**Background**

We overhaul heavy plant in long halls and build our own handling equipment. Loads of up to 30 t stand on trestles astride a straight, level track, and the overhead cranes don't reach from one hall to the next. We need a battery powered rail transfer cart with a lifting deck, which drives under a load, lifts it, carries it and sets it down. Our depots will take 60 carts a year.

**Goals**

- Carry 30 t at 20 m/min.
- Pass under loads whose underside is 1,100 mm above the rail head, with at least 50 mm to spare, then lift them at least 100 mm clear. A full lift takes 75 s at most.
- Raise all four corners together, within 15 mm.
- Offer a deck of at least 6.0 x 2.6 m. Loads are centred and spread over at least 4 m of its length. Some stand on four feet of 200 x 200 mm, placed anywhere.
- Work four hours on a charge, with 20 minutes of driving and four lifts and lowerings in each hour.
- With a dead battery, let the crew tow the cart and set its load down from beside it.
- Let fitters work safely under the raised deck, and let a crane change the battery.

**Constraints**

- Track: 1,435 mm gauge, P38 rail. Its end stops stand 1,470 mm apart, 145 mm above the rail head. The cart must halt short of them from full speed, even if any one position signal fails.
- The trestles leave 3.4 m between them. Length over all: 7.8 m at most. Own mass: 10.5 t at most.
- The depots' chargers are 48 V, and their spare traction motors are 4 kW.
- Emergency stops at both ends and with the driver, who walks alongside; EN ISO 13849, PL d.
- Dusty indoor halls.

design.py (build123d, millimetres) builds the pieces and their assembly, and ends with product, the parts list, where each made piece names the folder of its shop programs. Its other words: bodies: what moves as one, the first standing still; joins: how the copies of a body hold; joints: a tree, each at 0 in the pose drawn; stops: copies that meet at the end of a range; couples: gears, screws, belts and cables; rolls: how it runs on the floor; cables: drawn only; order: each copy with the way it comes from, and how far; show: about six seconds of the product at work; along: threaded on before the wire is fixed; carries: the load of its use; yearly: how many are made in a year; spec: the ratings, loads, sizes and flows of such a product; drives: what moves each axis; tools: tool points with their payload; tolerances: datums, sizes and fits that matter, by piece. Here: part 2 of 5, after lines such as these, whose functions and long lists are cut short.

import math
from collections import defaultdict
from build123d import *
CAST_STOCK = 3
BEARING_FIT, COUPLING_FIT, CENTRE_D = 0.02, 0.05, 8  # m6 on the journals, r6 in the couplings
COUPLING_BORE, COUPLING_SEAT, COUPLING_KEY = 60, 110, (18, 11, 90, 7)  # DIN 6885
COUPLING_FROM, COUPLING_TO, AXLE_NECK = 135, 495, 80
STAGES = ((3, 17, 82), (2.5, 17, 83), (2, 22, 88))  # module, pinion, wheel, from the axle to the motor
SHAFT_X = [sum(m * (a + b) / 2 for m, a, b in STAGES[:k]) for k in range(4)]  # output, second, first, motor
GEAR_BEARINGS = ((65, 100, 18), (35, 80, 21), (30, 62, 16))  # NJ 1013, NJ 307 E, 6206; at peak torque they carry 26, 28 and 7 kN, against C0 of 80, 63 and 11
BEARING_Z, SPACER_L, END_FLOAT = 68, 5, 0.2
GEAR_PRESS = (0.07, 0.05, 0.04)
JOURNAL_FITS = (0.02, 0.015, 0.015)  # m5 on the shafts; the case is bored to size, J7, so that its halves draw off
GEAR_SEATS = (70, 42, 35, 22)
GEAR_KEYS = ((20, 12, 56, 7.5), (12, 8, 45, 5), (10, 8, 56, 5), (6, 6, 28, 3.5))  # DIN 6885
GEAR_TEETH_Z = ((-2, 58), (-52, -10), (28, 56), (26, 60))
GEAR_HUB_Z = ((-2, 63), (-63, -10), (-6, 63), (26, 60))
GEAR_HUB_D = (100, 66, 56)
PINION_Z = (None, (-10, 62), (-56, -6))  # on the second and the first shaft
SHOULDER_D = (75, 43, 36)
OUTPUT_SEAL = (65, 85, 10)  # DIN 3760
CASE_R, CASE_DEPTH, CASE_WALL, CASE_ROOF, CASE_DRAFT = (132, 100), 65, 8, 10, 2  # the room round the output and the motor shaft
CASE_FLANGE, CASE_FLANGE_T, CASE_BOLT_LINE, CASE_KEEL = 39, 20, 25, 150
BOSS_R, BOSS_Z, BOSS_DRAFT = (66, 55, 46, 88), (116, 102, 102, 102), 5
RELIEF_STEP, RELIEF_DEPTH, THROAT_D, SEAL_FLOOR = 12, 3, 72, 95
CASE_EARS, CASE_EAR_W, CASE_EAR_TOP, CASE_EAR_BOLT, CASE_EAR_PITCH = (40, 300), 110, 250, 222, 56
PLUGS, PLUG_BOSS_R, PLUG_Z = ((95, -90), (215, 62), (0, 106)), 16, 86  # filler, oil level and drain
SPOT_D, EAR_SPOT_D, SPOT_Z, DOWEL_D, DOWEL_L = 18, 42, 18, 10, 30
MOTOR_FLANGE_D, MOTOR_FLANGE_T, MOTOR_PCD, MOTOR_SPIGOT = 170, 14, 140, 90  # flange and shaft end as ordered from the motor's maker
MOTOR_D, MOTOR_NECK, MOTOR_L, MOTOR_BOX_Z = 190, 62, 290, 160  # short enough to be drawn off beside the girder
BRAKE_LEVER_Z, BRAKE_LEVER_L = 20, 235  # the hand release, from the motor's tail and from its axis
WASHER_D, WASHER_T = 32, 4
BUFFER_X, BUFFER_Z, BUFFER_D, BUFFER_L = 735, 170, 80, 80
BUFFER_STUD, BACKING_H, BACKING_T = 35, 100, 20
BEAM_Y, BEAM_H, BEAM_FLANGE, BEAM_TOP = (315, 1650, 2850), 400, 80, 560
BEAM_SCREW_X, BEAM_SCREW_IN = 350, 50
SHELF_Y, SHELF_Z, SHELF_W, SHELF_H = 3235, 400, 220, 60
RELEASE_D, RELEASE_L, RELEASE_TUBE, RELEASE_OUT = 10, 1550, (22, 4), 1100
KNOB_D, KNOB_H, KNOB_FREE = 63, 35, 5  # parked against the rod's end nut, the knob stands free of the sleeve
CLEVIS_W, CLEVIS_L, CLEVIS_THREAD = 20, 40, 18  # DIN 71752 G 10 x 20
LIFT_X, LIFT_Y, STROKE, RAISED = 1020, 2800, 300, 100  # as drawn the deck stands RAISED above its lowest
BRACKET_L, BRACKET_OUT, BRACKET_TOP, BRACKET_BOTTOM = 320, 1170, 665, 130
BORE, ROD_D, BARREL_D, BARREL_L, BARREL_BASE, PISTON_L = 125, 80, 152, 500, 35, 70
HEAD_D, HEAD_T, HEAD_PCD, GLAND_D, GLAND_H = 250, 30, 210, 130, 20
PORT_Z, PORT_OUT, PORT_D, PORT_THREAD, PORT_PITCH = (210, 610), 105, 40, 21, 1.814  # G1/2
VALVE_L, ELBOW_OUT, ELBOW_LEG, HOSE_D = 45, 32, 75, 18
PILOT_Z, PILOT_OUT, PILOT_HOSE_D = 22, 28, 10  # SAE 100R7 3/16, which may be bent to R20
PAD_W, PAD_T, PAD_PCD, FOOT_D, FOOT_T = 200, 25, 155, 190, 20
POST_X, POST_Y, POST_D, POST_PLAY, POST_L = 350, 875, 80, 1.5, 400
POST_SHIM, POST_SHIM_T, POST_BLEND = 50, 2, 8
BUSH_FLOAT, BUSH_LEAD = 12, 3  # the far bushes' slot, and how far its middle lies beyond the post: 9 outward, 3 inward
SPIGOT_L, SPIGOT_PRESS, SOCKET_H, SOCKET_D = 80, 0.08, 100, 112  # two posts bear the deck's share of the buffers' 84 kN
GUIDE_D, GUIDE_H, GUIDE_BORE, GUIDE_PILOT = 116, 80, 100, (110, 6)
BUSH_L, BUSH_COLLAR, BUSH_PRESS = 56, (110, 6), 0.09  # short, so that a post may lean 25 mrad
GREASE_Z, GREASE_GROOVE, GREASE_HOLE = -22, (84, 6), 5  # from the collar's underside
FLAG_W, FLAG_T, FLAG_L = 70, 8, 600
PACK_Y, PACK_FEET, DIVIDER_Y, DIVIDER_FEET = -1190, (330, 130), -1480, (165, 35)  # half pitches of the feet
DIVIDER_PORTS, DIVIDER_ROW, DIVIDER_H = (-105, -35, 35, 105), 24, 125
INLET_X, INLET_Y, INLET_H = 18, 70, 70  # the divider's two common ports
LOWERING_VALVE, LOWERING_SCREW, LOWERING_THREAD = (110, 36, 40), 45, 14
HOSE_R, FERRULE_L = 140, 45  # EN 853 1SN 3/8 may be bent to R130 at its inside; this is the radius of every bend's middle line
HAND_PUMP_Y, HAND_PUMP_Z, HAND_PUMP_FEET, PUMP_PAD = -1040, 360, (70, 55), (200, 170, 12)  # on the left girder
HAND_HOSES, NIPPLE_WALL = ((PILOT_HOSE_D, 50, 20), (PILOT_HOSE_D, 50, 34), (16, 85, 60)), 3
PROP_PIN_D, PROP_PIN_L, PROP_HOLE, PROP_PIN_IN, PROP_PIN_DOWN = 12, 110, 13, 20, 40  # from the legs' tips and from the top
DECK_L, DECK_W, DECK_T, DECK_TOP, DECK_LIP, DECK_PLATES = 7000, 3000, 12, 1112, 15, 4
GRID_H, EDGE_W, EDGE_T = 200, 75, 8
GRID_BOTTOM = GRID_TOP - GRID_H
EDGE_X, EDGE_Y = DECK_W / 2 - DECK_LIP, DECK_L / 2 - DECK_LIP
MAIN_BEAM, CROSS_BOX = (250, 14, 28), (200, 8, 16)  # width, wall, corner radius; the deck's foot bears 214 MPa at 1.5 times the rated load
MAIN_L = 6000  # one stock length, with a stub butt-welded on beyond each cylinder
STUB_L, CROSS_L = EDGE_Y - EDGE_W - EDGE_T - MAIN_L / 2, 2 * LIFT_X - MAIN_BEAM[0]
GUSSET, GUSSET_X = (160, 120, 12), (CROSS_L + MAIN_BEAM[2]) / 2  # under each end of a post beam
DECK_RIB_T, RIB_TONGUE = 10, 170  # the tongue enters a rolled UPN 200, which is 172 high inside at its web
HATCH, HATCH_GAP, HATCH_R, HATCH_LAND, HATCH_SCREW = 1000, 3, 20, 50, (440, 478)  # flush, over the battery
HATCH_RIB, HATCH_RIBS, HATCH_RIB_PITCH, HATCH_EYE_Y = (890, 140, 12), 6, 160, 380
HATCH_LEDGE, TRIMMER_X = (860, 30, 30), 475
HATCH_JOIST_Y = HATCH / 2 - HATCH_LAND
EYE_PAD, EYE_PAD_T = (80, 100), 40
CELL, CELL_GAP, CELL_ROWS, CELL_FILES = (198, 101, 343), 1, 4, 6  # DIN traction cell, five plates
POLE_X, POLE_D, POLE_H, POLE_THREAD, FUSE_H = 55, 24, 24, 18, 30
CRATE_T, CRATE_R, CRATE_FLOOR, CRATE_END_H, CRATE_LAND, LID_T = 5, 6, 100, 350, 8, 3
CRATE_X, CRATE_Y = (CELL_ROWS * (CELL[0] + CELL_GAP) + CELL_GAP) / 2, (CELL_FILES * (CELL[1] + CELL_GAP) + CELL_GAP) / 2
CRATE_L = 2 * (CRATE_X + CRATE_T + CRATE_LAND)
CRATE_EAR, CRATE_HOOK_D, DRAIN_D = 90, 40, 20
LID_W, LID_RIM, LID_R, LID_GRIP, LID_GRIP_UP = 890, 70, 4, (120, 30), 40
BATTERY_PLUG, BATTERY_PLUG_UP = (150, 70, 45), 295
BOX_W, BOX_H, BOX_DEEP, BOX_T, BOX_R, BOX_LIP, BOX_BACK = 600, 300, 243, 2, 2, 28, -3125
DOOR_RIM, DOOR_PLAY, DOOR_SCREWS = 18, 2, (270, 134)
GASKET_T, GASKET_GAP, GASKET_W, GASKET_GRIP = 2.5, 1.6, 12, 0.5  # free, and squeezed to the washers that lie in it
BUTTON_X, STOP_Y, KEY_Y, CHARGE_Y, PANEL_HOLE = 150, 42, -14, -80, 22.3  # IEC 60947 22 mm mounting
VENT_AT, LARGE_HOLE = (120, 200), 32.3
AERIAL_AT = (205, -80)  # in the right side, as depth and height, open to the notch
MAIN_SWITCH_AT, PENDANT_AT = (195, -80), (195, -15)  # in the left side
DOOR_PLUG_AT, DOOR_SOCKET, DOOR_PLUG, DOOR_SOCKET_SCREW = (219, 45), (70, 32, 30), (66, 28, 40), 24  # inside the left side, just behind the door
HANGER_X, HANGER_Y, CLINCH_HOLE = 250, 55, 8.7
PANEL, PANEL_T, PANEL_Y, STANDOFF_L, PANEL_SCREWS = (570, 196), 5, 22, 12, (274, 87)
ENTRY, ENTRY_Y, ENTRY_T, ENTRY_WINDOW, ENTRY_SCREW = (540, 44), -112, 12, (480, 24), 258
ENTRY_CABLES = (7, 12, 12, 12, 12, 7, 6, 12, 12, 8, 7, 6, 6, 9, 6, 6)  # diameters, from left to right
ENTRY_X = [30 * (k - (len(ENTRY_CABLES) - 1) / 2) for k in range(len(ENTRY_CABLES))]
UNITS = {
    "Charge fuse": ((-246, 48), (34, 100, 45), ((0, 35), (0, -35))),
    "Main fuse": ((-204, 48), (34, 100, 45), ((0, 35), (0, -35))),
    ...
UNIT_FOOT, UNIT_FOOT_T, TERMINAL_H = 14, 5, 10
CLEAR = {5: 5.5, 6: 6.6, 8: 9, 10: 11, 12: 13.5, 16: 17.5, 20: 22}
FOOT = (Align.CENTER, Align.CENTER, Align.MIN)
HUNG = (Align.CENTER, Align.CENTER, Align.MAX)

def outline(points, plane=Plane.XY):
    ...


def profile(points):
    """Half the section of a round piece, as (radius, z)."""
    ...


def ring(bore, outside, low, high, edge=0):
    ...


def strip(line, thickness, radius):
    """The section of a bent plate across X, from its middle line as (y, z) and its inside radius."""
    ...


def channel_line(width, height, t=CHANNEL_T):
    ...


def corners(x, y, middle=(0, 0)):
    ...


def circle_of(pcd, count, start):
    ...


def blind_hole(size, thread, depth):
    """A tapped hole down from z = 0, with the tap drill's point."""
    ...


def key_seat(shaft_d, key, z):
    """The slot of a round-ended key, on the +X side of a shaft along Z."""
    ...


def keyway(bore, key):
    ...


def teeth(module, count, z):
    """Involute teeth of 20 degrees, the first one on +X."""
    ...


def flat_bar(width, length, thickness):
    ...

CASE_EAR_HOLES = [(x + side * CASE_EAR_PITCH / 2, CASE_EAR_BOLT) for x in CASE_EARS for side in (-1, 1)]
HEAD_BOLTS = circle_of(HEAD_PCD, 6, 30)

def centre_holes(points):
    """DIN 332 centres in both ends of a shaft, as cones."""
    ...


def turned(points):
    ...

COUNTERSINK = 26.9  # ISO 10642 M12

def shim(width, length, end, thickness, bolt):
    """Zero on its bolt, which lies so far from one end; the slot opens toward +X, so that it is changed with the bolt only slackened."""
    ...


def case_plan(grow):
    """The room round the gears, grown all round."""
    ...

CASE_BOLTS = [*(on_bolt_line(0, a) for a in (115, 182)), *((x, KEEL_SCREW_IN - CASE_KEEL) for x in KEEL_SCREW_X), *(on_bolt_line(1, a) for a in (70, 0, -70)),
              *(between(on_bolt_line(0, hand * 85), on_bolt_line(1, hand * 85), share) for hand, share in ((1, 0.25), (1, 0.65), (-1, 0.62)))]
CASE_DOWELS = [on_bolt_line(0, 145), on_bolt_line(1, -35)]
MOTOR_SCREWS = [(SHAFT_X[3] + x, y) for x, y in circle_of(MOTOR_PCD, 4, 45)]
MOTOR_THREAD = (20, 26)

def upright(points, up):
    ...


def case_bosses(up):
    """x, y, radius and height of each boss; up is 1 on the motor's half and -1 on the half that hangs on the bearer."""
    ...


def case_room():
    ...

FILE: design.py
def case_casting(up):
    """One half as it leaves the sand, its joint face at z = 0."""
    roof = CASE_DEPTH + CASE_ROOF
    with BuildPart() as casting:
        with BuildSketch(Plane.XY.offset(-CAST_STOCK)) as flange:
            add(case_plan(CASE_FLANGE))
            if up < 0:
                with Locations(*[(x, -CASE_EAR_TOP / 2) for x in CASE_EARS]):
                    RectangleRounded(CASE_EAR_W, CASE_EAR_TOP, 20)
                fillet([v for v in flange.vertices() if -CASE_EAR_BOLT + 20 < v.Y < -CASE_R[1] and min(abs(abs(v.X - x) - CASE_EAR_W / 2) for x in CASE_EARS) < 0.1], 12)
            with Locations((0, -up * (CASE_KEEL + 50))):
                Rectangle(4 * SHAFT_X[3], 100, mode=Mode.SUBTRACT)
        extrude(amount=CASE_FLANGE_T + CAST_STOCK, taper=CASE_DRAFT)
        extrude(case_plan(CASE_WALL), roof, taper=CASE_DRAFT)
        fillet(casting.edges().group_by(Axis.Z)[-1], 10)
        fillet(casting.faces().filter_by_position(Axis.Z, CASE_FLANGE_T - 0.1, CASE_FLANGE_T + 0.1)[0].inner_wires()[0].edges(), 4)
        for x, y, r, z in case_bosses(up):
            rise = z - roof + CAST_STOCK * (z != BOSS_Z[1] or up > 0 and x > SHAFT_X[1])
            with Locations((x, y, roof)):
                Cone(r, r - rise * math.tan(math.radians(BOSS_DRAFT)), rise, align=FOOT)
        fillet([e for wire in casting.faces().filter_by_position(Axis.Z, roof - 0.1, roof + 0.1)[0].inner_wires() for e in wire.edges()], 4)
        add(case_room(), mode=Mode.SUBTRACT)
    return casting.part


def seat_floor(k):
    return BEARING_Z + GEAR_BEARINGS[k][2] + END_FLOAT


def case(up):
    """Half of the gear case"""
    with BuildPart() as half:
        add(case_casting(up))
        split(bisect_by=Plane.XY, keep=Keep.TOP)
        for x, y, r, z in case_bosses(up):
            if x == 0 or y or x == SHAFT_X[3]:
                with Locations((x, y, z)):
                    Cylinder(r + 70 * (x == SHAFT_X[3]), 10, align=FOOT, mode=Mode.SUBTRACT)
        for k, (_, outside, _) in enumerate(GEAR_BEARINGS):
            with Locations((SHAFT_X[k], 0, 0)):
                seat = outside / 2
                add(turned([(0, CASE_DEPTH), (seat + 1, CASE_DEPTH), (seat, CASE_DEPTH + 1), (seat, seat_floor(k)), (0, seat_floor(k))]), mode=Mode.SUBTRACT)
                Cylinder((outside - RELIEF_STEP) / 2, seat_floor(k) + RELIEF_DEPTH, align=FOOT, mode=Mode.SUBTRACT)
        revolve(profile([(0, 0), (THROAT_D / 2, 0), (THROAT_D / 2, SEAL_FLOOR), (OUTPUT_SEAL[1] / 2, SEAL_FLOOR), (OUTPUT_SEAL[1] / 2, BOSS_Z[0] - 1), (OUTPUT_SEAL[1] / 2 + 1, BOSS_Z[0]), (0, BOSS_Z[0])]), mode=Mode.SUBTRACT)
        with Locations(*upright(CASE_DOWELS, up)):
            Cylinder(DOWEL_D / 2, CASE_FLANGE_T, align=FOOT, mode=Mode.SUBTRACT)
        with Locations(*upright(CASE_BOLTS, up)):
            Cylinder(CLEAR[10] / 2 if up > 0 else 5, CASE_FLANGE_T + 2, align=FOOT, mode=Mode.SUBTRACT)
        if up > 0:
            with Locations(*[(x, y, SPOT_Z) for x, y in CASE_BOLTS]):
                Cylinder(SPOT_D / 2, 10, align=FOOT, mode=Mode.SUBTRACT)
            with Locations((SHAFT_X[3], 0, 0)):
                add(turned([(0, 0), (MOTOR_SPIGOT / 2, 0), (MOTOR_SPIGOT / 2, BOSS_Z[3] - 1), (MOTOR_SPIGOT / 2 + 1, BOSS_Z[3]), (0, BOSS_Z[3])]), mode=Mode.SUBTRACT)
            with Locations(*[(x, y, BOSS_Z[3]) for x, y in MOTOR_SCREWS]):
                add(blind_hole(10, *MOTOR_THREAD), mode=Mode.SUBTRACT)
        else:
            with Locations(*PLUGS):
                Hole(8)
            with Locations(*[(x, y, SPOT_Z) for x, y in upright(CASE_EAR_HOLES, up)]):
                Hole(CLEAR[20] / 2, SPOT_Z)
                Cylinder(EAR_SPOT_D / 2, 10, align=FOOT, mode=Mode.SUBTRACT)
    return half.part


def make_motor_case_half():
    return case(1)


def make_bearer_case_half():
    return case(-1)


def gear_size(k):
    """Module and teeth of the keyed gear on shaft k."""
    return (STAGES[k][0], STAGES[k][2]) if k < 3 else STAGES[2][:2]


def gear(k):
    """A keyed gear"""
    (low, high), (hub_low, hub_high), bore = GEAR_TEETH_Z[k], GEAR_HUB_Z[k], GEAR_SEATS[k]
    with BuildPart() as wheel:
        extrude(teeth(*gear_size(k), low), high - low, dir=(0, 0, 1))
        if k < 3:
            revolve(profile(ring(0, GEAR_HUB_D[k], hub_low, hub_high)))
        revolve(profile([(0, hub_low), (bore / 2 + 1, hub_low), (bore / 2, hub_low + 1), (bore / 2, hub_high - 1), (bore / 2 + 1, hub_high), (0, hub_high)]), mode=Mode.SUBTRACT)
        extrude(keyway(bore, GEAR_KEYS[k]), BEARING_Z, both=True, mode=Mode.SUBTRACT)
    return wheel.part


def make_output_wheel():
    return gear(0)


def make_second_wheel():
    return gear(1)


def make_first_wheel():
    return gear(2)


def make_motor_pinion():
    return gear(3)


def gear_key_z(k):
    return sum(GEAR_HUB_Z[k]) / 2


def shaft_profile(k):
    """The gear goes on from +Z, on the second shaft from -Z."""
    journal, seat, shoulder = (GEAR_BEARINGS[k][0] + JOURNAL_FITS[k]) / 2, (GEAR_SEATS[k] + GEAR_PRESS[k]) / 2, SHOULDER_D[k] / 2
    end, step, stop = BEARING_Z + GEAR_BEARINGS[k][2], BEARING_Z - SPACER_L - 1, GEAR_HUB_Z[k][k == 1] * (-1 if k == 1 else 1)
    middle = [(journal, -BEARING_Z), (shoulder, -BEARING_Z, 0.5), (shoulder, stop), (seat, stop), (seat, step, 1), (journal, step)]
    if k == 0:
        tip, stub = COUPLING_FROM + COUPLING_SEAT, (COUPLING_BORE + COUPLING_FIT) / 2
        tail = [(0, -tip), (stub, -tip, 1.5), (stub, -COUPLING_FROM), (journal, -COUPLING_FROM, 1)]
    else:
        tail = [(0, -end), (journal, -end, 1)]
    points = tail + middle + [(r, -z, *edge) for r, z, *edge in reversed(tail)]
    return [(r, -z, *edge) for r, z, *edge in reversed(points)] if k == 1 else points


OUTPUT_KEY_Z = COUPLING_FROM + COUPLING_SEAT / 2


def gear_shaft(k):
    """The output shaft, or an intermediate one with its pinion"""
    with BuildPart() as shaft:
        revolve(profile(shaft_profile(k)))
        add(centre_holes(shaft_profile(k)), mode=Mode.SUBTRACT)
        extrude(key_seat(GEAR_SEATS[k], GEAR_KEYS[k], gear_key_z(k)), GEAR_KEYS[k][1], mode=Mode.SUBTRACT)
        if k:
            extrude(teeth(*STAGES[k - 1][:2], PINION_Z[k][0]), PINION_Z[k][1] - PINION_Z[k][0], dir=(0, 0, 1))
        else:
            for z in (-OUTPUT_KEY_Z, OUTPUT_KEY_Z):
                extrude(key_seat(COUPLING_BORE, COUPLING_KEY, z), COUPLING_KEY[1], mode=Mode.SUBTRACT)
    return shaft.part


def make_output_shaft():
    return gear_shaft(0)


def make_second_shaft():
    return gear_shaft(1)


def make_first_shaft():
    return gear_shaft(2)


def spacer_profile(k):
    return ring(GEAR_BEARINGS[k][0] + 0.2, (76, 49, 40)[k], 0, SPACER_L, 0.3)


def make_output_spacer():
    return turned(spacer_profile(0))


def make_second_spacer():
    return turned(spacer_profile(1))


def make_first_spacer():
    return turned(spacer_profile(2))


WASHER_PROFILE = ring(CLEAR[8], WASHER_D, 0, WASHER_T, 0.3)


def make_pinion_washer():
    return turned(WASHER_PROFILE)


# ================================================================ deck and its guides
def make_deck_plate():
    """One of four, butt-welded over the cross members"""
    return flat_bar(DECK_W, DECK_L / DECK_PLATES, DECK_T)


def make_middle_deck_plate():
    """Two of these leave the battery's hatchway open; zero on the deck's middle"""
    with BuildPart() as plate:
        with BuildSketch():
            Rectangle(DECK_W, DECK_L / DECK_PLATES, align=(Align.CENTER, Align.MIN))
            RectangleRounded(HATCH + 2 * HATCH_GAP, HATCH + 2 * HATCH_GAP, HATCH_R + HATCH_GAP, mode=Mode.SUBTRACT)
        extrude(amount=DECK_T)
    return plate.part


HATCH_SCREWS, HATCH_EYES = corners(*HATCH_SCREW), [(0, -HATCH_EYE_Y), (0, HATCH_EYE_Y)]
HATCH_COUNTERSINK = 17.9  # ISO 10642 M8


def make_hatch():
    """A closed plate; two M12 take lifting eyes, and are plugged in use"""
    with BuildPart() as hatch:
        with BuildSketch():
            RectangleRounded(HATCH, HATCH, HATCH_R)
        extrude(amount=DECK_T)
        with Locations(*HATCH_EYES):
            Hole(6)
        with Locations(*[(x, y, DECK_T) for x, y in HATCH_SCREWS]):
            CounterSinkHole(CLEAR[8] / 2, HATCH_COUNTERSINK / 2, counter_sink_angle=90)
    return hatch.part


def make_hatch_rib():
    """Spans the hatchway, and stands on a ledge at each end"""
    return flat_bar(*HATCH_RIB)


def make_hatch_ledge():
    """Tacked to its joist with the hatch lying in place, so that all ribs bear on it"""
    return flat_bar(*HATCH_LEDGE)


def rolled_channel(length, mitred=()):
    """Lies along X, its back at y = 0 and its flanges toward +Y; mitred lists its ends by their sign. The rolled taper and root radii are left out"""
    half, inner = GRID_H / 2, GRID_H / 2 - EDGE_T
    with BuildPart() as part:
        extrude(outline([(0, -half), (EDGE_W, -half), (EDGE_W, -inner), (EDGE_T, -inner), (EDGE_T, inner), (EDGE_W, inner), (EDGE_W, half), (0, half)], Plane.YZ), length / 2, both=True)
        for end in mitred:
            extrude(outline([(end * length / 2, 0), (end * length / 2, EDGE_W), (end * (length / 2 - EDGE_W), EDGE_W)]), GRID_H, both=True, mode=Mode.SUBTRACT)
    return part.part


def make_side_edge():
    """Half a side, butt-welded to the other at the middle rib"""
    return rolled_channel(EDGE_Y, [1])


def make_end_edge():
    return rolled_channel(2 * EDGE_X, [-1, 1])


def make_deck_joist():
    return rolled_channel(CROSS_L)


HATCH_TAPS = [(side * HATCH_SCREW[0], HATCH_SCREW[1] - HATCH_JOIST_Y, GRID_H / 2) for side in (-1, 1)]


def make_hatch_joist():
    """Its back bounds the hatchway, and its top flange bears the hatch"""
    with BuildPart() as joist:
        add(rolled_channel(CROSS_L))
        with Locations(*HATCH_TAPS):
            Hole(4, EDGE_T)
    return joist.part


def make_hatch_trimmer():
    """Runs from joist to joist under the edges of hatch and deck plate"""
    return rolled_channel(2 * HATCH_JOIST_Y)


def hollow_section(size, length):
    width, wall, radius = size
    with BuildPart() as part:
        with BuildSketch(Plane.YZ):
            RectangleRounded(width, GRID_H, radius)
            RectangleRounded(width - 2 * wall, GRID_H - 2 * wall, radius - wall, mode=Mode.SUBTRACT)
        extrude(amount=length / 2, both=True)
    return part.part


def make_main_beam():
    return hollow_section(MAIN_BEAM, MAIN_L)


def make_main_beam_stub():
    return hollow_section(MAIN_BEAM, STUB_L)


def make_main_beam_cap():
    """Closes the beam, but for a vent"""
    with BuildPart() as cap_plate:
        with BuildSketch():
            RectangleRounded(MAIN_BEAM[0], GRID_H, MAIN_BEAM[2])
            Circle(4, mode=Mode.SUBTRACT)
        extrude(amount=EDGE_T)
    return cap_plate.part


def make_post_beam():
    return hollow_section(CROSS_BOX, CROSS_L)


def make_post_beam_gusset():
    """Ties a post beam's foot to the main beam's, across the gap at that beam's round corner"""
    return flat_bar(*GUSSET)


def make_deck_rib():
    """From the main beam into the edge channel"""
    web, half = EDGE_X - EDGE_T - LIFT_X - MAIN_BEAM[0] / 2, GRID_H / 2
    toe = web + EDGE_T - EDGE_W
    upper = [(web, RIB_TONGUE / 2, 12), (toe, RIB_TONGUE / 2), (toe, half), (0, half)]
    with BuildPart() as rib:
        extrude(outline([(x, -y, *cut) for x, y, *cut in reversed(upper)] + upper), DECK_RIB_T, dir=(0, 0, 1))
    return rib.part


PAD_BOLTS = circle_of(PAD_PCD, 4, 45)


def make_deck_pad():
    """Takes a rod end or a post socket"""
    with BuildPart() as pad:
        with BuildSketch():
            RectangleRounded(PAD_W, PAD_W, 15)
        extrude(amount=PAD_T)
        with Locations(*PAD_BOLTS):
            Hole(8)
    return pad.part


def make_eye_pad():
    with BuildPart() as pad:
        Box(*EYE_PAD, EYE_PAD_T, align=FOOT)
        Hole(12)
    return pad.part


def make_switch_flag():
    return flat_bar(FLAG_W, FLAG_L, FLAG_T)


POST_PROFILE = [(0, -POST_L), ((POST_D - POST_PLAY) / 2, -POST_L, 3), ((POST_D - POST_PLAY) / 2, -POST_BLEND), ((POST_D + SPIGOT_PRESS) / 2, 0), ((POST_D + SPIGOT_PRESS) / 2, SPIGOT_L, 1.5), (0, SPIGOT_L)]
POST_THREAD, COUNTERBORE = (26, 34), (20, 13)
SOCKET_PROFILE = [(CLEAR[12] / 2, SPIGOT_L), (POST_D / 2, SPIGOT_L), (POST_D / 2, 0, 1), (SOCKET_D / 2, 0, 2), (SOCKET_D / 2, SOCKET_H - FOOT_T), (FOOT_D / 2, SOCKET_H - FOOT_T, 1),
                  (FOOT_D / 2, SOCKET_H, 1), (COUNTERBORE[0] / 2, SOCKET_H), (COUNTERBORE[0] / 2, SOCKET_H - COUNTERBORE[1]), (CLEAR[12] / 2, SOCKET_H - COUNTERBORE[1])]
GUIDE_PROFILE = [(GUIDE_BORE / 2, -GUIDE_PILOT[1]), (GUIDE_PILOT[0] / 2, -GUIDE_PILOT[1], 1), (GUIDE_PILOT[0] / 2, 0), (FOOT_D / 2, 0, 1), (FOOT_D / 2, FOOT_T, 1), (GUIDE_D / 2, FOOT_T),
                 (GUIDE_D / 2, GUIDE_H, 1), (GUIDE_BORE / 2 + 1, GUIDE_H), (GUIDE_BORE / 2 + 1, GUIDE_H - 3), (GUIDE_BORE / 2, GUIDE_H - 4)]
BUSH_PROFILE = [(POST_D / 2, BUSH_COLLAR[1] - BUSH_L, 1), ((GUIDE_BORE + BUSH_PRESS) / 2, BUSH_COLLAR[1] - BUSH_L, 1.5), ((GUIDE_BORE + BUSH_PRESS) / 2, 0), (BUSH_COLLAR[0] / 2, 0),
                (BUSH_COLLAR[0] / 2, BUSH_COLLAR[1], 1), (POST_D / 2, BUSH_COLLAR[1], 1)]


def make_guide_post():
    """Takes the side loads off the rods"""
    with BuildPart() as post:
        revolve(profile(POST_PROFILE))
        add(centre_holes(POST_PROFILE), mode=Mode.SUBTRACT)
        with Locations((0, 0, SPIGOT_L)):
            add(blind_hole(12, *POST_THREAD), mode=Mode.SUBTRACT)
    return post.part


def flanged(points):
    with BuildPart() as part:
        revolve(profile(points))
        with Locations(*PAD_BOLTS):
            Hole(CLEAR[16] / 2)
    return part.part


def make_post_socket():
    return flanged(SOCKET_PROFILE)


def make_post_shim():
    """A pack of up to three leaves, drawn as one"""
    return shim(POST_SHIM, POST_SHIM, POST_SHIM / 2, POST_SHIM_T, 16)


def make_guide_sleeve():
    """Tapped M10x1 on both sides for grease nipples"""
    with BuildPart() as sleeve:
        add(flanged(GUIDE_PROFILE))
        with Locations(Pos(0, 0, GUIDE_H + GREASE_Z) * Rot(0, 90, 0)):
            Cylinder(5, GUIDE_D, mode=Mode.SUBTRACT)
    return sleeve.part


def make_guide_bush():
    """The near pair: holds the deck along and across the track. Two holes feed its grease groove"""
    groove, width = GREASE_GROOVE
    with BuildPart() as bush:
        revolve(profile(BUSH_PROFILE))
        with Locations((0, 0, GREASE_Z)):
            Cylinder(groove / 2, width, mode=Mode.SUBTRACT)
            Cylinder(GREASE_HOLE / 2, GUIDE_D, rotation=(0, 90, 0), mode=Mode.SUBTRACT)
    return bush.part


BUSH_SLOT = POST_D + 0.2


def make_slotted_bush():
    """The far pair: holds the deck across the track only, so that its sag can't jam the posts"""
    with BuildPart() as bush:
        add(make_guide_bush())
        with BuildSketch():
            SlotCenterToCenter(BUSH_FLOAT, BUSH_SLOT, rotation=90)
        extrude(amount=BUSH_L, both=True, mode=Mode.SUBTRACT)
    return bush.part


# ================================================================ battery tray and control box
CRATE_RIM, CRATE_H = BEAM_Y[0] + BEAM_FLANGE, BEAM_TOP - CRATE_FLOOR
CRATE_HALF = [(CRATE_Y + CRATE_T / 2, CRATE_T / 2), (CRATE_Y + CRATE_T / 2, CRATE_H + CRATE_T / 2), (CRATE_RIM, CRATE_H + CRATE_T / 2)]
CRATE_LINE = [(-y, z) for y, z in reversed(CRATE_HALF)] + CRATE_HALF
CRATE_SCREWS = corners(BEAM_SCREW_X, BEAM_Y[0] + BEAM_SCREW_IN)


def make_battery_tray():
    """Hangs by its rims between the middle cross beams, and drains where the cells' corners meet"""
    with BuildPart() as tray:
        extrude(strip(CRATE_LINE, CRATE_T, CRATE_R), CRATE_L / 2, both=True)
        with Locations(*CRATE_SCREWS):
            Hole(5)
        with GridLocations(CELL[0] + CELL_GAP, (CELL_FILES - 2) * (CELL[1] + CELL_GAP), CELL_ROWS - 1, 2):
            Hole(DRAIN_D / 2)
    return tray.part


BATTERY_PLUG_SCREWS = [(side * (BATTERY_PLUG[0] + UNIT_FOOT) / 2, 0) for side in (-1, 1)]


def make_battery_tray_end():
    """Two ears stand above the cells and take crane hooks; tapped for the battery plug"""
    top, ear = CRATE_H - CRATE_T, CRATE_Y - CRATE_EAR
    right = [(CRATE_Y, 0, 8), (CRATE_Y, top, 8), (ear, top, 15), (ear, CRATE_END_H)]
    with BuildPart() as end:
        extrude(outline(right + [(-x, *rest) for x, *rest in reversed(right)]), CRATE_T, dir=(0, 0, 1))
        with Locations(*[(side * (ear + CRATE_EAR / 2), top - CRATE_EAR / 2) for side in (-1, 1)]):
            Hole(CRATE_HOOK_D / 2)
        with Locations(*[(x, BATTERY_PLUG_UP) for x, _ in BATTERY_PLUG_SCREWS]):
            Hole(2.5)
    return end.part

LID_LINE = channel_line(LID_W, LID_RIM, LID_T)


def make_battery_lid():
    """A closed roof, its X along the track. The charging gas leaves sideways over the tray's low ends, by 2 x 470 cm2 where EN 62485-3 asks for 220.
    The lid overhangs these; its rims turn water away from them, and have the hand holes"""
    with BuildPart() as lid:
        extrude(strip(LID_LINE, LID_T, LID_R), CRATE_RIM, both=True)
        with BuildSketch(Plane.XZ):
            with Locations((0, LID_GRIP_UP)):
                SlotOverall(*LID_GRIP)
        extrude(amount=LID_W, both=True, mode=Mode.SUBTRACT)
        with Locations(*[(y, x) for x, y in CRATE_SCREWS]):
            Hole(5)
    return lid.part


SHELL_LINE = [(BOX_LIP - BOX_H / 2, BOX_DEEP - BOX_T / 2), ((BOX_T - BOX_H) / 2, BOX_DEEP - BOX_T / 2), ((BOX_T - BOX_H) / 2, BOX_T / 2), (BOX_H / 2 - BOX_T, BOX_T / 2)]
ROOF_LINE = [(0, BOX_T / 2), (BOX_DEEP - BOX_T / 2, BOX_T / 2), (BOX_DEEP - BOX_T / 2, BOX_LIP)]
ROOF = Pos(0, BOX_H / 2, 0) * Rot(90, 0, 0)
STANDOFFS = corners(*PANEL_SCREWS, (0, PANEL_Y))
HANGERS = corners(HANGER_X, HANGER_Y, (0, BOX_BACK + SHELF_Y))  # on the roof
VENT_PLACE = Location(Plane((VENT_AT[0], -BOX_H / 2, VENT_AT[1]), z_dir=(0, -1, 0)))
ENTRY_SCREWS = [(-ENTRY_SCREW, ENTRY_Y), (ENTRY_SCREW, ENTRY_Y)]


def make_box_shell():
    """Back and bottom in one; Z points at the door."""
    with BuildPart() as shell:
        extrude(strip(SHELL_LINE, BOX_T, BOX_R), BOX_W / 2, both=True)
        with BuildSketch():
            with Locations((0, ENTRY_Y)):
                RectangleRounded(*ENTRY_WINDOW, 6)
        extrude(amount=BOX_T, mode=Mode.SUBTRACT)
        with Locations(*STANDOFFS, *ENTRY_SCREWS, *[(x, y, BOX_DEEP) for x, y in corners(*DOOR_SCREWS) if y < 0]):
            Cylinder(CLINCH_HOLE / 2, 2 * BOX_T, mode=Mode.SUBTRACT)
        with Locations(VENT_PLACE):
            Cylinder(LARGE_HOLE / 2, 2 * BOX_T, mode=Mode.SUBTRACT)
    return shell.part


def make_box_roof():
    """Welded on, since a U so deep would strike the brake's ram"""
    with BuildPart() as roof:
        extrude(strip(ROOF_LINE, BOX_T, BOX_R), BOX_W / 2, both=True)
        with Locations(*HANGERS, *[ROOF.inverse() * Pos(x, y, BOX_DEEP) for x, y in corners(*DOOR_SCREWS) if y > 0]):
            Cylinder(CLINCH_HOLE / 2, 2 * BOX_T, mode=Mode.SUBTRACT)
    return roof.part


def box_side(*holes):
    half = BOX_H / 2 - BOX_T
    with BuildPart() as side:
        with BuildSketch() as plate:
            add(outline([(BOX_T, -half), (BOX_DEEP - BOX_T, -half), (BOX_DEEP - BOX_T, half), (BOX_T, half)]))
            fillet(plate.vertices(), BOX_R)
            with Locations((BOX_DEEP - BOX_T, 0)):
                Rectangle(2 * BOX_T, BOX_H - 2 * BOX_LIP - 1)
        extrude(amount=BOX_T)
        for place, d in holes:
            with Locations(place):
                Hole(d / 2)
    return side.part


def make_switch_side():
    return box_side((MAIN_SWITCH_AT, LARGE_HOLE), (PENDANT_AT, PANEL_HOLE), *[((DOOR_PLUG_AT[0], DOOR_PLUG_AT[1] + side * DOOR_SOCKET_SCREW), CLEAR[6]) for side in (-1, 1)])


def make_socket_side():
    return box_side((AERIAL_AT, PANEL_HOLE))


DOOR = (BOX_W + 2 * (DOOR_PLAY + BOX_T), BOX_H + 2 * (DOOR_PLAY + BOX_T))
DOOR_RELIEF = BOX_T + BOX_R + 1  # each rim stops short of the corner


def make_box_door():
    """A shallow pan; its outer face lies at z = 0 and is turned about Y to go on."""
    with BuildPart() as door:
        for turn, (length, width) in ((0, DOOR), (90, DOOR[::-1])):
            extrude(Rot(0, 0, turn) * strip(channel_line(width, DOOR_RIM, BOX_T), BOX_T, BOX_R), length / 2 - DOOR_RELIEF, both=True)
        with Locations(*corners(*DOOR_SCREWS)):
            Hole(CLEAR[6] / 2)
        with Locations((-BUTTON_X, STOP_Y), (-BUTTON_X, KEY_Y)):
            Hole(PANEL_HOLE / 2)
        with Locations((-BUTTON_X, CHARGE_Y)):
            Hole(LARGE_HOLE / 2)
    return door.part


def unit_screws(name):
    """The two feet of a unit, about its middle: at its ends."""
    width, length, _ = UNITS[name][1]
    return [(side * (width + UNIT_FOOT) / 2, 0) if width > 2 * length else (0, side * (length + UNIT_FOOT) / 2) for side in (-1, 1)]


PANEL_TAPS = [(UNITS[name][0][0] + x, UNITS[name][0][1] + y) for name in UNITS for x, y in unit_screws(name)]


def make_mounting_panel():
    with BuildPart() as panel:
        with BuildSketch():
            with Locations((0, PANEL_Y)):
                RectangleRounded(*PANEL, 5)
        extrude(amount=PANEL_T)
        with Locations(*STANDOFFS):
            Hole(CLEAR[6] / 2)
        with Locations(*PANEL_TAPS):
            Hole(2.5)
    return panel.part


# ================================================================ bought parts
HEX = {8: (13, 5.3), 10: (16, 6.4), 12: (18, 7.5), 16: (24, 10), 20: (30, 12.5)}  # ISO 4017: across flats, head height
WASHERS = {6: (6.4, 12, 1.6), 16: (17, 30, 3), 20: (21, 37, 3)}  # ISO 7089: bore, outside, thickness
CAP_HEAD = {5: (8.5, 4), 6: (10, 5), 10: (16, 8), 12: (18, 10)}  # ISO 4762: head, key


def hexagon(flats, low, high):
    corner = flats / math.sqrt(3)
    edge = (corner - flats / 2) * 0.8
    with BuildPart() as part:
        with BuildSketch(Plane.XY.offset(low)):
            RegularPolygon(corner, 6)
        extrude(amount=high - low)
        revolve(profile([(0, low), (flats / 2 - 0.1, low), (corner + 0.1, low + edge), (corner + 0.1, high - edge), (flats / 2 - 0.1, high), (0, high)]), mode=Mode.INTERSECT)
    return part.part


def shank(d, length):
    return profile([(0, -length), (d / 2, -length, 0.6), (d / 2, 0), (0, 0)])


def make_bolt(d, length):
    with BuildPart() as bolt:
        add(hexagon(HEX[d][0], 0, HEX[d][1]))
        revolve(shank(d, length))
    return bolt.part


def socket_screw(head, d, length, key):
    top = head[-1][1]
    with BuildPart() as screw:
        revolve(profile(head))
        revolve(shank(d, length))
        with BuildSketch(Plane.XY.offset(top)):
            RegularPolygon(key / 2, 6, major_radius=False)
        extrude(amount=-0.55 * top, mode=Mode.SUBTRACT)
    return screw.part


def make_cap_screw(d, length):
    head, key = CAP_HEAD[d]
    return socket_screw([(0, 0), (head / 2, 0), (head / 2, d, d / 10), (0, d)], d, length, key)


def countersunk_screw(d, length, head, key, socket):
    with BuildPart() as screw:
        revolve(profile([(0, -length), (d / 2, -length, d / 10), (d / 2, (d - head) / 2), (head / 2, 0), (0, 0)]))
        with BuildSketch():
            RegularPolygon(key / 2, 6, major_radius=False)
        extrude(amount=-socket, mode=Mode.SUBTRACT)
    return screw.part


def make_keeper_screw():
    return countersunk_screw(12, 30, COUNTERSINK, 8, 4.3)


def make_hatch_screw():
    return countersunk_screw(8, 20, HATCH_COUNTERSINK, 5, 3)


def make_hatch_plug():
    with BuildPart() as plug:
        revolve(shank(12, DECK_T))
        with BuildSketch():
            RegularPolygon(3, 6, major_radius=False)
        extrude(amount=-4.7, mode=Mode.SUBTRACT)
    return plug.part


def make_door_screw():
    return socket_screw([(0, 0), (5.25, 0), (5.25, 0.5), (4.75, 1.3), (3.7, 2.4), (2.4, 3.3), (0, 3.3)], 6, 12, 4)


def make_nut(d, flats, height):
    with BuildPart() as nut:
        add(hexagon(flats, 0, height))
        Hole(d / 2)
    return nut.part


def make_lock_nut(d, flats, height):
    with BuildPart() as nut:
        add(hexagon(flats, 0, height))
        revolve(profile([(0, height), (0.47 * flats, height), (0.47 * flats, height + 0.3 * d, 0.07 * flats), (0, height + 0.3 * d)]))
        Hole(d / 2)
    return nut.part


def make_washer(d):
    return turned(ring(*WASHERS[d][:2], 0, WASHERS[d][2]))


def make_prop_pin():
    return turned([(0, -PROP_PIN_L), (PROP_PIN_D / 2, -PROP_PIN_L, 1.5), (PROP_PIN_D / 2, 0), (11, 0), (11, 4), (7, 9), (7, 22), (14, 27), (14, 33, 2), (0, 33)])


def make_clinch_nut():
    return turned([(3, -0.9), (CLINCH_HOLE / 2, -0.9), (CLINCH_HOLE / 2, 0), (5.5, 0), (5.5, 4), (3, 4)])


def make_standoff():
    return turned(ring(6, CLINCH_HOLE, 0, STANDOFF_L))


def make_dowel():
    return turned(ring(0, DOWEL_D, 0, DOWEL_L, 1))


def make_key(key):
    with BuildPart() as part:
        extrude(key_seat(2 * key[3], key, 0), key[1])
    return part.part


RACE_DEPTH, RACE_PLAY = 1.5, 0.05


def race(size):
    return size[0] + 0.32 * (size[1] - size[0])


def raceway(size, play):
    """The inner ring's track, in which the rolling elements hold both rings together."""
    shoulder, width = race(size) / 2 + play, size[2]
    return [(shoulder, width / 4 + play), (shoulder - RACE_DEPTH, width / 4 + play), (shoulder - RACE_DEPTH, 3 * width / 4 - play), (shoulder, 3 * width / 4 - play)]


def make_inner_ring(size):
    points = ring(size[0], race(size), 0, size[2], 0.5)
    return turned(points[:2] + raceway(size, 0) + points[2:])


def make_outer_ring(size):
    """With the rolling elements and their cage as one band, which stands back from both faces"""
    _, outside, width = size
    inner, land = race(size) / 2 + RACE_PLAY, outside / 2 - 0.14 * (outside - size[0])
    return turned([(inner, 1), (land, 1), (land, 0), (outside / 2, 0, 1), (outside / 2, width, 1), (land, width), (land, width - 1), (inner, width - 1), *raceway(size, RACE_PLAY)[::-1]])


def make_lip_seal(size):
    shaft, bore, width = size[0] / 2, size[1] / 2, size[2]
    return turned([(shaft, 2), (shaft + 2, 2), (shaft + 3, width - 2), (bore - 2, width - 2), (bore - 2, 0), (bore, 0, 0.5), (bore, width), (shaft + 1, width), (shaft, 4)])


def make_grease_nipple():
    """The angled form; its head points along -X."""
    with BuildPart() as nipple:
        add(hexagon(11, 0, 16))
        revolve(shank(10, 5.5))
        with Locations(Pos(0, 0, 11) * Rot(0, -90, 0)):
            add(turned([(0, 0), (3, 0), (3, 8), (2.4, 10), (3.25, 12), (2, 14), (0, 14)]))
    return nipple.part


def make_oil_plug(breather):
    with BuildPart() as plug:
        add(hexagon(17, 3, 9))
        revolve(profile([(0, -12), (8, -12, 0.6), (8, 0), (10.5, 0), (10.5, 3), (0, 3)]))
        if breather:
            revolve(profile([(0, 9), (5, 9), (5, 14), (10, 14), (10, 22, 3), (0, 22)]))
    return plug.part


O_RING, O_RING_Z = (85, 3), -6


def make_o_ring():
    with BuildPart() as part:
        Torus((O_RING[0] + O_RING[1]) / 2, O_RING[1] / 2)
    return part.part


def make_coupling():
    """Two crowned hubs in flanged sleeves, with a spacer between them that unbolts; drawn as one rigid piece"""
    half, bore = (COUPLING_TO - COUPLING_FROM) / 2, COUPLING_BORE / 2
    end = [(bore, half - COUPLING_SEAT - 4), (bore, half, 1), (45, half, 2), (45, half - 40), (62, half - 40, 4), (62, half - 98), (82, half - 98, 1), (82, half - 130, 1), (50, half - 130)]
    with BuildPart() as coupling:
        revolve(profile([(0, end[0][1]), *end, *[(r, -z, *edge) for r, z, *edge in reversed(end)], (0, -end[0][1])]))
        for way in (-1, 1):
            extrude(Pos(0, 0, way * half) * keyway(COUPLING_BORE, COUPLING_KEY), COUPLING_SEAT, dir=(0, 0, -way), mode=Mode.SUBTRACT)
            with Locations(*[(x, y, way * (half - 114)) for x, y in circle_of(144, 8, 22.5)]):
                Cylinder(7, 48)
    return coupling.part


MOTOR_GLANDS = (-33, -10, 13, 33)  # along the terminal box
MOTOR_GLAND_AT = (-62, MOTOR_D / 2 + 22)
MOTOR_TIP, MOTOR_COLLAR = (z - BOSS_Z[3] for z in GEAR_HUB_Z[3])


def make_motor_frame():
    """Zero on the flange"""
    r, spigot, groove = MOTOR_D / 2, MOTOR_SPIGOT / 2 - 0.02, O_RING[0] / 2 + 0.1
    with BuildPart() as frame:
        revolve(profile([(15.05, -11), (spigot, -11, 1), (spigot, O_RING_Z - 2), (groove, O_RING_Z - 2), (groove, O_RING_Z + 2), (spigot, O_RING_Z + 2), (spigot, 0), (MOTOR_FLANGE_D / 2, 0, 1),
                         (MOTOR_FLANGE_D / 2, MOTOR_FLANGE_T, 1), (52, MOTOR_FLANGE_T), (52, MOTOR_NECK), (r, MOTOR_NECK, 10), (r, MOTOR_L - 70), (r + 2, MOTOR_L - 70), (r + 2, MOTOR_L - 25),
                         (r, MOTOR_L - 25), (r, MOTOR_L, 10), (15.05, MOTOR_L), (15.05, MOTOR_L - 20), (r - 12, MOTOR_L - 20), (r - 12, MOTOR_L - 90), (61, MOTOR_L - 90), (61, MOTOR_NECK + 20), (15.05, MOTOR_NECK + 20)]))
        with Locations((0, r + 18, MOTOR_BOX_Z)):
            Box(90, 54, 100)
        with Locations(*[Pos(*MOTOR_GLAND_AT, MOTOR_BOX_Z + z) * Rot(0, 90, 0) for z in MOTOR_GLANDS]):
            Cylinder(9, 20, align=FOOT)
        with Locations(*circle_of(MOTOR_PCD, 4, 45)):
            Cylinder(CLEAR[10] / 2, MOTOR_FLANGE_T, align=FOOT, mode=Mode.SUBTRACT)
    return frame.part


def make_motor_armature():
    with BuildPart() as armature:
        revolve(profile([(0, MOTOR_TIP + 1), (GEAR_SEATS[3] / 2, MOTOR_TIP + 1, 0.5), (GEAR_SEATS[3] / 2, MOTOR_COLLAR), (15, MOTOR_COLLAR), (15, MOTOR_NECK + 20.2), (22, MOTOR_NECK + 20.2), (22, MOTOR_NECK + 26),
                         (60, MOTOR_NECK + 26, 8), (60, MOTOR_L - 85, 8), (42, MOTOR_L - 85), (42, MOTOR_L - 30), (22, MOTOR_L - 30), (22, MOTOR_L - 20.2), (15, MOTOR_L - 20.2), (15, MOTOR_L + 76, 1), (0, MOTOR_L + 76)]))
        extrude(key_seat(GEAR_SEATS[3], GEAR_KEYS[3], gear_key_z(3) - BOSS_Z[3]), GEAR_KEYS[3][1], mode=Mode.SUBTRACT)
        with Locations(Pos(0, 0, MOTOR_TIP + 1) * Rot(180, 0, 0)):
            add(blind_hole(8, 19, 24), mode=Mode.SUBTRACT)
    return armature.part


def make_brake_magnet():
    """Coil housing, armature plate and outer plate on three studs with adjusting nuts. The release rod draws the lever, so that the cart can be towed"""
    with BuildPart() as brake:
        revolve(profile(ring(48, 150, 0, 36)))
        revolve(profile(ring(56, 150, 36.5, 46)))
        revolve(profile(ring(56, 150, 58, 66)))
        with PolarLocations(66, 3, 90):
            Cylinder(5, 80, align=FOOT)
            add(hexagon(16, 66, 74))
        with Locations((0, 0, BRAKE_LEVER_Z)):
            Cylinder(85, 14, arc_size=180, align=(Align.CENTER, Align.MIN, Align.CENTER))
            Cylinder(24, 14, mode=Mode.SUBTRACT)
        with BuildSketch(Plane.YZ):
            with Locations((BRAKE_LEVER_L, BRAKE_LEVER_Z)):
                Rectangle(BRAKE_LEVER_L - 80, 14, align=(Align.MAX, Align.CENTER))
                Circle(RELEASE_D + 2)
                Circle(CLEAR[RELEASE_D] / 2, mode=Mode.SUBTRACT)
        extrude(amount=RELEASE_D / 2 - 0.2, both=True)
    return brake.part


def make_brake_disc():
    return turned([(15, 40), (24, 40), (24, 46.2), (57, 46.2), (57, 57.8), (24, 57.8), (24, 72, 1), (15, 72)])


def make_clevis():
    """Zero on its bolt, which lies along X; the rod screws in from +Z"""
    with BuildPart() as clevis:
        with Locations((0, 0, -12)):
            Box(CLEVIS_W, CLEVIS_W, CLEVIS_L - 2, align=FOOT)
        chamfer(clevis.edges().filter_by(Axis.X).group_by(Axis.Z)[0], 4)
        Cylinder(9, CLEVIS_L, align=FOOT)
        Box(RELEASE_D, CLEVIS_W, CLEVIS_L, mode=Mode.SUBTRACT)
        Cylinder(RELEASE_D / 2 + 0.1, CLEVIS_W, rotation=(0, 90, 0), mode=Mode.SUBTRACT)
        with Locations((0, 0, CLEVIS_L / 2)):
            Cone(RELEASE_D / 2 + 0.5, RELEASE_D / 2, 0.5, align=FOOT, mode=Mode.SUBTRACT)
            Cylinder(RELEASE_D / 2, CLEVIS_L, align=FOOT, mode=Mode.SUBTRACT)
    return clevis.part


def make_release_rod():
    return turned(ring(0, RELEASE_D, -RELEASE_L, 0, 0.6))


def make_release_knob():
    with BuildPart() as knob:
        revolve(profile([(RELEASE_D / 2, 0), (13, 0, 1), (13, KNOB_H / 2), (KNOB_D / 2, KNOB_H / 2, 3), (KNOB_D / 2, KNOB_H, 3), (RELEASE_D / 2, KNOB_H)]))
        with PolarLocations(KNOB_D / 2 + 5, 7):
            Hole(10)
    return knob.part


PISTON_LOW = BARREL_BASE - BARREL_L  # the bore's floor, from the head flange's underside
ROD_TOP = GRID_BOTTOM - PAD_T
PORTS = [Pos(PORT_OUT, 0, z - BRACKET_TOP) * Rot(0, 90, 0) for z in PORT_Z]


def make_cylinder_barrel():
    r, roof, rod = BARREL_D / 2, PISTON_LOW + PISTON_L + STROKE, ROD_D / 2 + 0.05
    with BuildPart() as barrel:
        revolve(profile([(0, -BARREL_L), (r, -BARREL_L, 4), (r, 0), (HEAD_D / 2, 0, 1), (HEAD_D / 2, HEAD_T, 2), (GLAND_D / 2, HEAD_T), (GLAND_D / 2, HEAD_T + GLAND_H, 4), (rod, HEAD_T + GLAND_H),
                         (rod, roof), (BORE / 2, roof), (BORE / 2, PISTON_LOW), (0, PISTON_LOW)]))
        with Locations(*HEAD_BOLTS):
            Hole(CLEAR[16] / 2)
        with Locations(*PORTS):
            Cylinder(PORT_D / 2, PORT_OUT - r + 6, align=HUNG)
            Cylinder(PORT_THREAD / 2, 16, align=HUNG, mode=Mode.SUBTRACT)
    return barrel.part


def make_cylinder_rod():
    """Piston, rod and thrust pad, zero on the pad's face. The pad tilts and floats on the rod; drawn rigid"""
    low, piston = BRACKET_TOP + PISTON_LOW + RAISED - ROD_TOP, BORE / 2 - 0.05
    with BuildPart() as rod:
        revolve(profile([(0, low), (piston, low, 2), (piston, low + PISTON_L, 2), (ROD_D / 2, low + PISTON_L), (ROD_D / 2, -35), (58, -35, 2), (58, -FOOT_T), (FOOT_D / 2, -FOOT_T, 1), (FOOT_D / 2, 0, 1), (0, 0)]))
        with Locations(*PAD_BOLTS):
            Hole(CLEAR[16] / 2)
    return rod.part


PILOT = Pos(0, 0, PILOT_Z) * Rot(-90, 0, 0)


def make_holding_valve():
    """Lets oil in freely, and opens wide for the way out while the rod side's pressure stands on its pilot port. Its pilot is vented, so that back pressure can't shut it."""
    with BuildPart() as valve:
        add(hexagon(32, 0, VALVE_L))
        with Locations(PILOT):
            Cylinder(7, PILOT_OUT, align=FOOT)
        revolve(shank(PORT_THREAD, 13))
        with Locations((0, 0, VALVE_L)):
            Cylinder(PORT_THREAD / 2, 16, align=HUNG, mode=Mode.SUBTRACT)
    return valve.part


def make_hose_elbow():
    """A swivel elbow; its ferrule points along +X."""
    with BuildPart() as elbow:
        add(hexagon(27, 0, 14))
        revolve(shank(PORT_THREAD, 13))
        Cylinder(10, ELBOW_OUT + 11, align=FOOT)
        with Locations(Pos(0, 0, ELBOW_OUT) * Rot(0, 90, 0)):
            Cylinder(9, ELBOW_LEG, align=FOOT)
            add(turned(ring(0, 25, ELBOW_LEG - 40, ELBOW_LEG, 2)))
    return elbow.part


def make_pilot_elbow():
    """The rod side's elbow, with a branch for the pilot hose"""
    with BuildPart() as elbow:
        add(make_hose_elbow())
        with Locations(PILOT):
            Cylinder(7, PILOT_OUT, align=FOOT)
    return elbow.part


PACK_PORTS, PACK_STUDS, PACK_PLUG = ((-115, 56, 220 + FERRULE_L), (-35, 56, 220 + FERRULE_L)), ((-330, -25, 235), (-330, 25, 235)), (-75, 0, 270)
PACK_HAND_PORTS = [(x, 85, 170) for x in (-110, -75, -40)]  # both lines and the tank, for the hand pump


def make_power_pack():
    """Motor, pump block with its solenoid valve, and tank on two feet"""
    with BuildPart() as pack:
        with Locations((-PACK_FEET[0], 0), (PACK_FEET[0], 0)):
            Box(60, 2 * PACK_FEET[1] + 30, 6, align=FOOT)
            Box(50, 120, 60, align=FOOT)
        with Locations((210, 0, 143)):
            Box(460, 220, 250)
        fillet(pack.edges().filter_by(Axis.X).filter_by(lambda e: e.length > 400), 25)
        with Locations((-75, 0, 140)):
            Box(110, 140, 160)
        with Locations(Pos(-265, 0, 135) * Rot(0, 90, 0)):
            Cylinder(82, 270)
        with Locations(PACK_PLUG):
            Box(46, 130, 50, align=HUNG)
        with Locations(*PACK_STUDS):
            Cylinder(8, 30, align=HUNG)
        with Locations(*PACK_PORTS):
            Cylinder(13, FERRULE_L, align=HUNG)
        for port, (d, _, _) in zip(PACK_HAND_PORTS, HAND_HOSES):
            with Locations(Pos(port) * Rot(-90, 0, 0)):
                Cylinder(d / 2 + NIPPLE_WALL, 20, align=HUNG)
        with Locations((330, 0, 268)):
            Cylinder(28, 30, align=FOOT)
        with Locations(*corners(*PACK_FEET)):
            Cylinder(CLEAR[8] / 2, 6, align=FOOT, mode=Mode.SUBTRACT)
    return pack.part


LOWERING_PORTS = [(side * INLET_X, 0, LOWERING_VALVE[2] + FERRULE_L) for side in (-1, 1)]
LOWERING_SCREWS = [(-LOWERING_SCREW, 0), (LOWERING_SCREW, 0)]
INLET_TAPS = [(x, INLET_Y, INLET_H) for x, _ in LOWERING_SCREWS]


def make_flow_divider():
    """Four gear sections, each with its phasing valve, and the manifold for the rod sides along one edge"""
    with BuildPart() as divider:
        Box(2 * DIVIDER_FEET[0] + 30, 2 * DIVIDER_FEET[1] + 30, 6, align=FOOT)
        Box(270, 90, 90, align=FOOT)
        with Locations(*[(x, 0, 0) for x in DIVIDER_PORTS]):
            Box(62, 100, 100, align=FOOT)
        with Locations(*[(x, y, DIVIDER_H) for x in DIVIDER_PORTS for y in (-DIVIDER_ROW, DIVIDER_ROW)]):
            Cylinder(13, 30, align=HUNG)
        with Locations((0, INLET_Y)):
            Box(LOWERING_VALVE[0], 52, INLET_H, align=FOOT)
        with Locations(*INLET_TAPS):
            Cylinder(3, LOWERING_THREAD, align=HUNG, mode=Mode.SUBTRACT)
        with BuildSketch(Plane.XZ.offset(50)):
            with Locations(*[(x, 55) for x in DIVIDER_PORTS]):
                RegularPolygon(12, 6, major_radius=False)
        extrude(amount=14)
        with Locations(*[Pos(x, -50, 55) * Rot(90, 0, 0) for x in DIVIDER_PORTS]):
            Cylinder(7, 32, align=FOOT)
        with Locations(*corners(*DIVIDER_FEET)):
            Hole(CLEAR[8] / 2)
    return divider.part


def make_lowering_valve():
    """A counterbalance valve, flanged on the divider's common ports; both main lines pass through it, and the rod sides' line is its pilot"""
    _, width, height = LOWERING_VALVE
    with BuildPart() as valve:
        Box(*LOWERING_VALVE, align=FOOT)
        with Locations(*LOWERING_PORTS):
            Cylinder(13, FERRULE_L, align=HUNG)
        with Locations(Pos(0, width / 2, height / 2) * Rot(-90, 0, 0)):
            add(hexagon(22, 0, 28))
            Cylinder(6, 45, align=FOOT)
        with Locations(*LOWERING_SCREWS):
            Hole(CLEAR[6] / 2)
    return valve.part


HAND_PUMP_PORTS = [(0, 80, z) for z in (25, 50, 75)]


def make_hand_pump():
    """Raises and lowers the deck without power; its lever is drawn pushed in"""
    with BuildPart() as pump:
        Box(2 * HAND_PUMP_FEET[0] + 30, 2 * HAND_PUMP_FEET[1] + 30, 6, align=FOOT)
        Box(90, 110, 100, align=FOOT)
        for port, (d, _, _) in zip(HAND_PUMP_PORTS, HAND_HOSES):
            with Locations(Pos(port) * Rot(-90, 0, 0)):
                Cylinder(d / 2 + NIPPLE_WALL, 30, align=HUNG)
        with Locations((0, 15, 100)):
            Box(40, 60, 40, align=FOOT)
            add(turned([(0, 0), (13, 0), (13, 220), (16, 220), (16, 330, 4), (0, 330)]))
        with Locations((0, -36, 100)):
            Cylinder(14, 12, align=FOOT)
            Box(60, 10, 24, align=FOOT)
        with Locations(*corners(*HAND_PUMP_FEET)):
            Hole(CLEAR[8] / 2)
    return pump.part


def make_buffer():
    r = BUFFER_D / 2
    ribs = [point for z in (24, 48) for point in ((r, z), (r - 3, z + 3), (r - 3, z + 5), (r, z + 8))]
    with BuildPart() as buffer:
        revolve(profile([(0, 0), (r, 0, 1), *ribs, (r, BUFFER_L, 5), (0, BUFFER_L)]))
        revolve(shank(16, BUFFER_STUD))
        with Locations(*[(x, y, BUFFER_L) for x, y in circle_of(50, 10, 0) + circle_of(22, 5, 0)]):
            Cylinder(2.5, 6, mode=Mode.SUBTRACT)
    return buffer.part


def make_eye_bolt():
    with BuildPart() as eye:
        revolve(profile([(0, 0), (25, 0), (25, 8), (14, 17), (0, 17)]))
        revolve(shank(24, 36))
        with Locations(Pos(0, 0, 45) * Rot(90, 0, 0)):
            Torus(35, 10)
    return eye.part


POLE_TOPS = [(side * POLE_X, 0, CELL[2] + POLE_H) for side in (-1, 1)]


def make_cell():
    """Its plus pole lies toward +X; each pole is drawn with its connector's insulated eye"""
    with BuildPart() as cell:
        Box(*CELL, align=FOOT)
        chamfer(cell.edges().group_by(Axis.Z)[0], 4)
        with Locations((-POLE_X, 0, CELL[2]), (POLE_X, 0, CELL[2])):
            Cylinder(POLE_D / 2, POLE_H, align=FOOT)
        with Locations((0, 0, CELL[2])):
            Cylinder(17, 14, align=FOOT)
        with Locations(*POLE_TOPS):
            Cylinder(5, POLE_THREAD, align=HUNG, mode=Mode.SUBTRACT)
    return cell.part


def make_pole_screw():
    """Clamps a connector's moulded eye on its pole, and covers it with an insulating head"""
    with BuildPart() as screw:
        revolve(profile([(0, 0), (POLE_D / 2 + 3, 0), (POLE_D / 2 + 3, 4, 1), (0, 4)]))
        add(hexagon(22, 4, 14))
        revolve(shank(10, POLE_THREAD - 3))
    return screw.part


def make_battery_fuse():
    """Screwed into the string's plus pole, ahead of every cable"""
    with BuildPart() as fuse:
        add(hexagon(POLE_D, 0, FUSE_H - 8))
        Cylinder(8, FUSE_H, align=FOOT)
        revolve(shank(10, POLE_THREAD - 3))
    return fuse.part


def make_battery_plug():
    """Socket and plug, mated, with the plug's grip; the cart's leads leave at +X"""
    length, width, height = BATTERY_PLUG
    with BuildPart() as plug:
        Box(*BATTERY_PLUG, align=FOOT)
        chamfer(plug.edges().group_by(Axis.Z)[-1], 4)
        with Locations((length / 4, 0, height)):
            Box(12, width - 10, 20, align=FOOT)
        with Locations(*BATTERY_PLUG_SCREWS):
            Box(UNIT_FOOT + 2, UNIT_FOOT + 2, UNIT_FOOT_T, align=FOOT)
            Hole(CLEAR[5] / 2)
    return plug.part


def make_tube_bush(size):
    """Its ribs, which grip the raw bore, are drawn plain"""
    outside, bore = size[0] / 2, size[0] / 2 - size[1]
    return turned([(bore - 2, -12), (bore, -12, 0.5), (bore, 0), (outside, 0), (outside, 4, 1), (bore - 2, 4, 1.5)])


def make_unit(name):
    """A catalogue unit with two screw feet and its terminals."""
    _, size, terminals = UNITS[name]
    with BuildPart() as unit:
        Box(*size, align=FOOT)
        chamfer(unit.edges().group_by(Axis.Z)[-1], 3)
        with Locations(*unit_screws(name)):
            Box(UNIT_FOOT + 2, UNIT_FOOT + 2, UNIT_FOOT_T, align=FOOT)
            Hole(CLEAR[5] / 2)
        with Locations(*[(x, y, size[2]) for x, y in terminals]):
            Cylinder(7, TERMINAL_H, align=FOOT)
    return unit.part


def make_door_gasket():
    """Drawn at its free thickness; its holes are under size, and keep the washers on the door"""
    with BuildPart() as gasket:
        with BuildSketch():
            Rectangle(BOX_W, BOX_H - 2 * (BOX_T + BOX_R))
            RectangleRounded(BOX_W - 2 * GASKET_W, BOX_H - 2 * BOX_LIP, 5, mode=Mode.SUBTRACT)
        extrude(amount=GASKET_T)
        with Locations(*corners(*DOOR_SCREWS)):
            Hole((WASHERS[6][1] - GASKET_GRIP) / 2)
    return gasket.part


def make_cable_entry():
    with BuildPart() as plate:
        with BuildSketch():
            RectangleRounded(*ENTRY, 8)
        extrude(amount=ENTRY_T)
        for x, d in zip(ENTRY_X, ENTRY_CABLES):
            with Locations((x, 0)):
                Hole(d / 2 + 0.25)
        with Locations((-ENTRY_SCREW, 0), (ENTRY_SCREW, 0)):
            Hole(CLEAR[6] / 2)
    return plate.part


DOOR_SOCKET_SCREWS, DOOR_SOCKET_THREAD = [(-DOOR_SOCKET_SCREW, 0), (DOOR_SOCKET_SCREW, 0)], 13


def make_door_socket():
    """Its leads leave at +Y, toward the panel"""
    with BuildPart() as socket:
        Box(*DOOR_SOCKET, align=FOOT)
        fillet(socket.edges().filter_by(Axis.Z), 3)
        with Locations(*DOOR_SOCKET_SCREWS):
            Cylinder(3, DOOR_SOCKET_THREAD, align=FOOT, mode=Mode.SUBTRACT)
    return socket.part


def make_door_plug():
    """Takes all the door's leads; its latch faces the door"""
    with BuildPart() as plug:
        Box(*DOOR_PLUG, align=FOOT)
        chamfer(plug.edges().group_by(Axis.Z)[-1], 3)
        with Locations((0, -DOOR_PLUG[1] / 2)):
            Box(20, 8, 24, align=FOOT)
    return plug.part


FITTING_L = 45  # how far a panel fitting reaches into the box


def panel_fitting(head, thread=22):
    with BuildPart() as fitting:
        revolve(profile([(0, -FITTING_L), (thread / 2 - 1.5, -FITTING_L), (thread / 2 - 1.5, -16), (thread / 2, -16), (thread / 2, 0), *head]))
    return fitting.part


def make_stop_button():
    return panel_fitting([(15, 0), (15, 10), (11, 10), (11, 20), (20, 22), (20, 30), (15, 35), (0, 37)])


def make_key_switch():
    with BuildPart() as switch:
        add(panel_fitting([(15, 0), (15, 12, 2), (0, 12)]))
        with Locations((0, 0, 12)):
            Box(7, 26, 14, align=FOOT)
    return switch.part
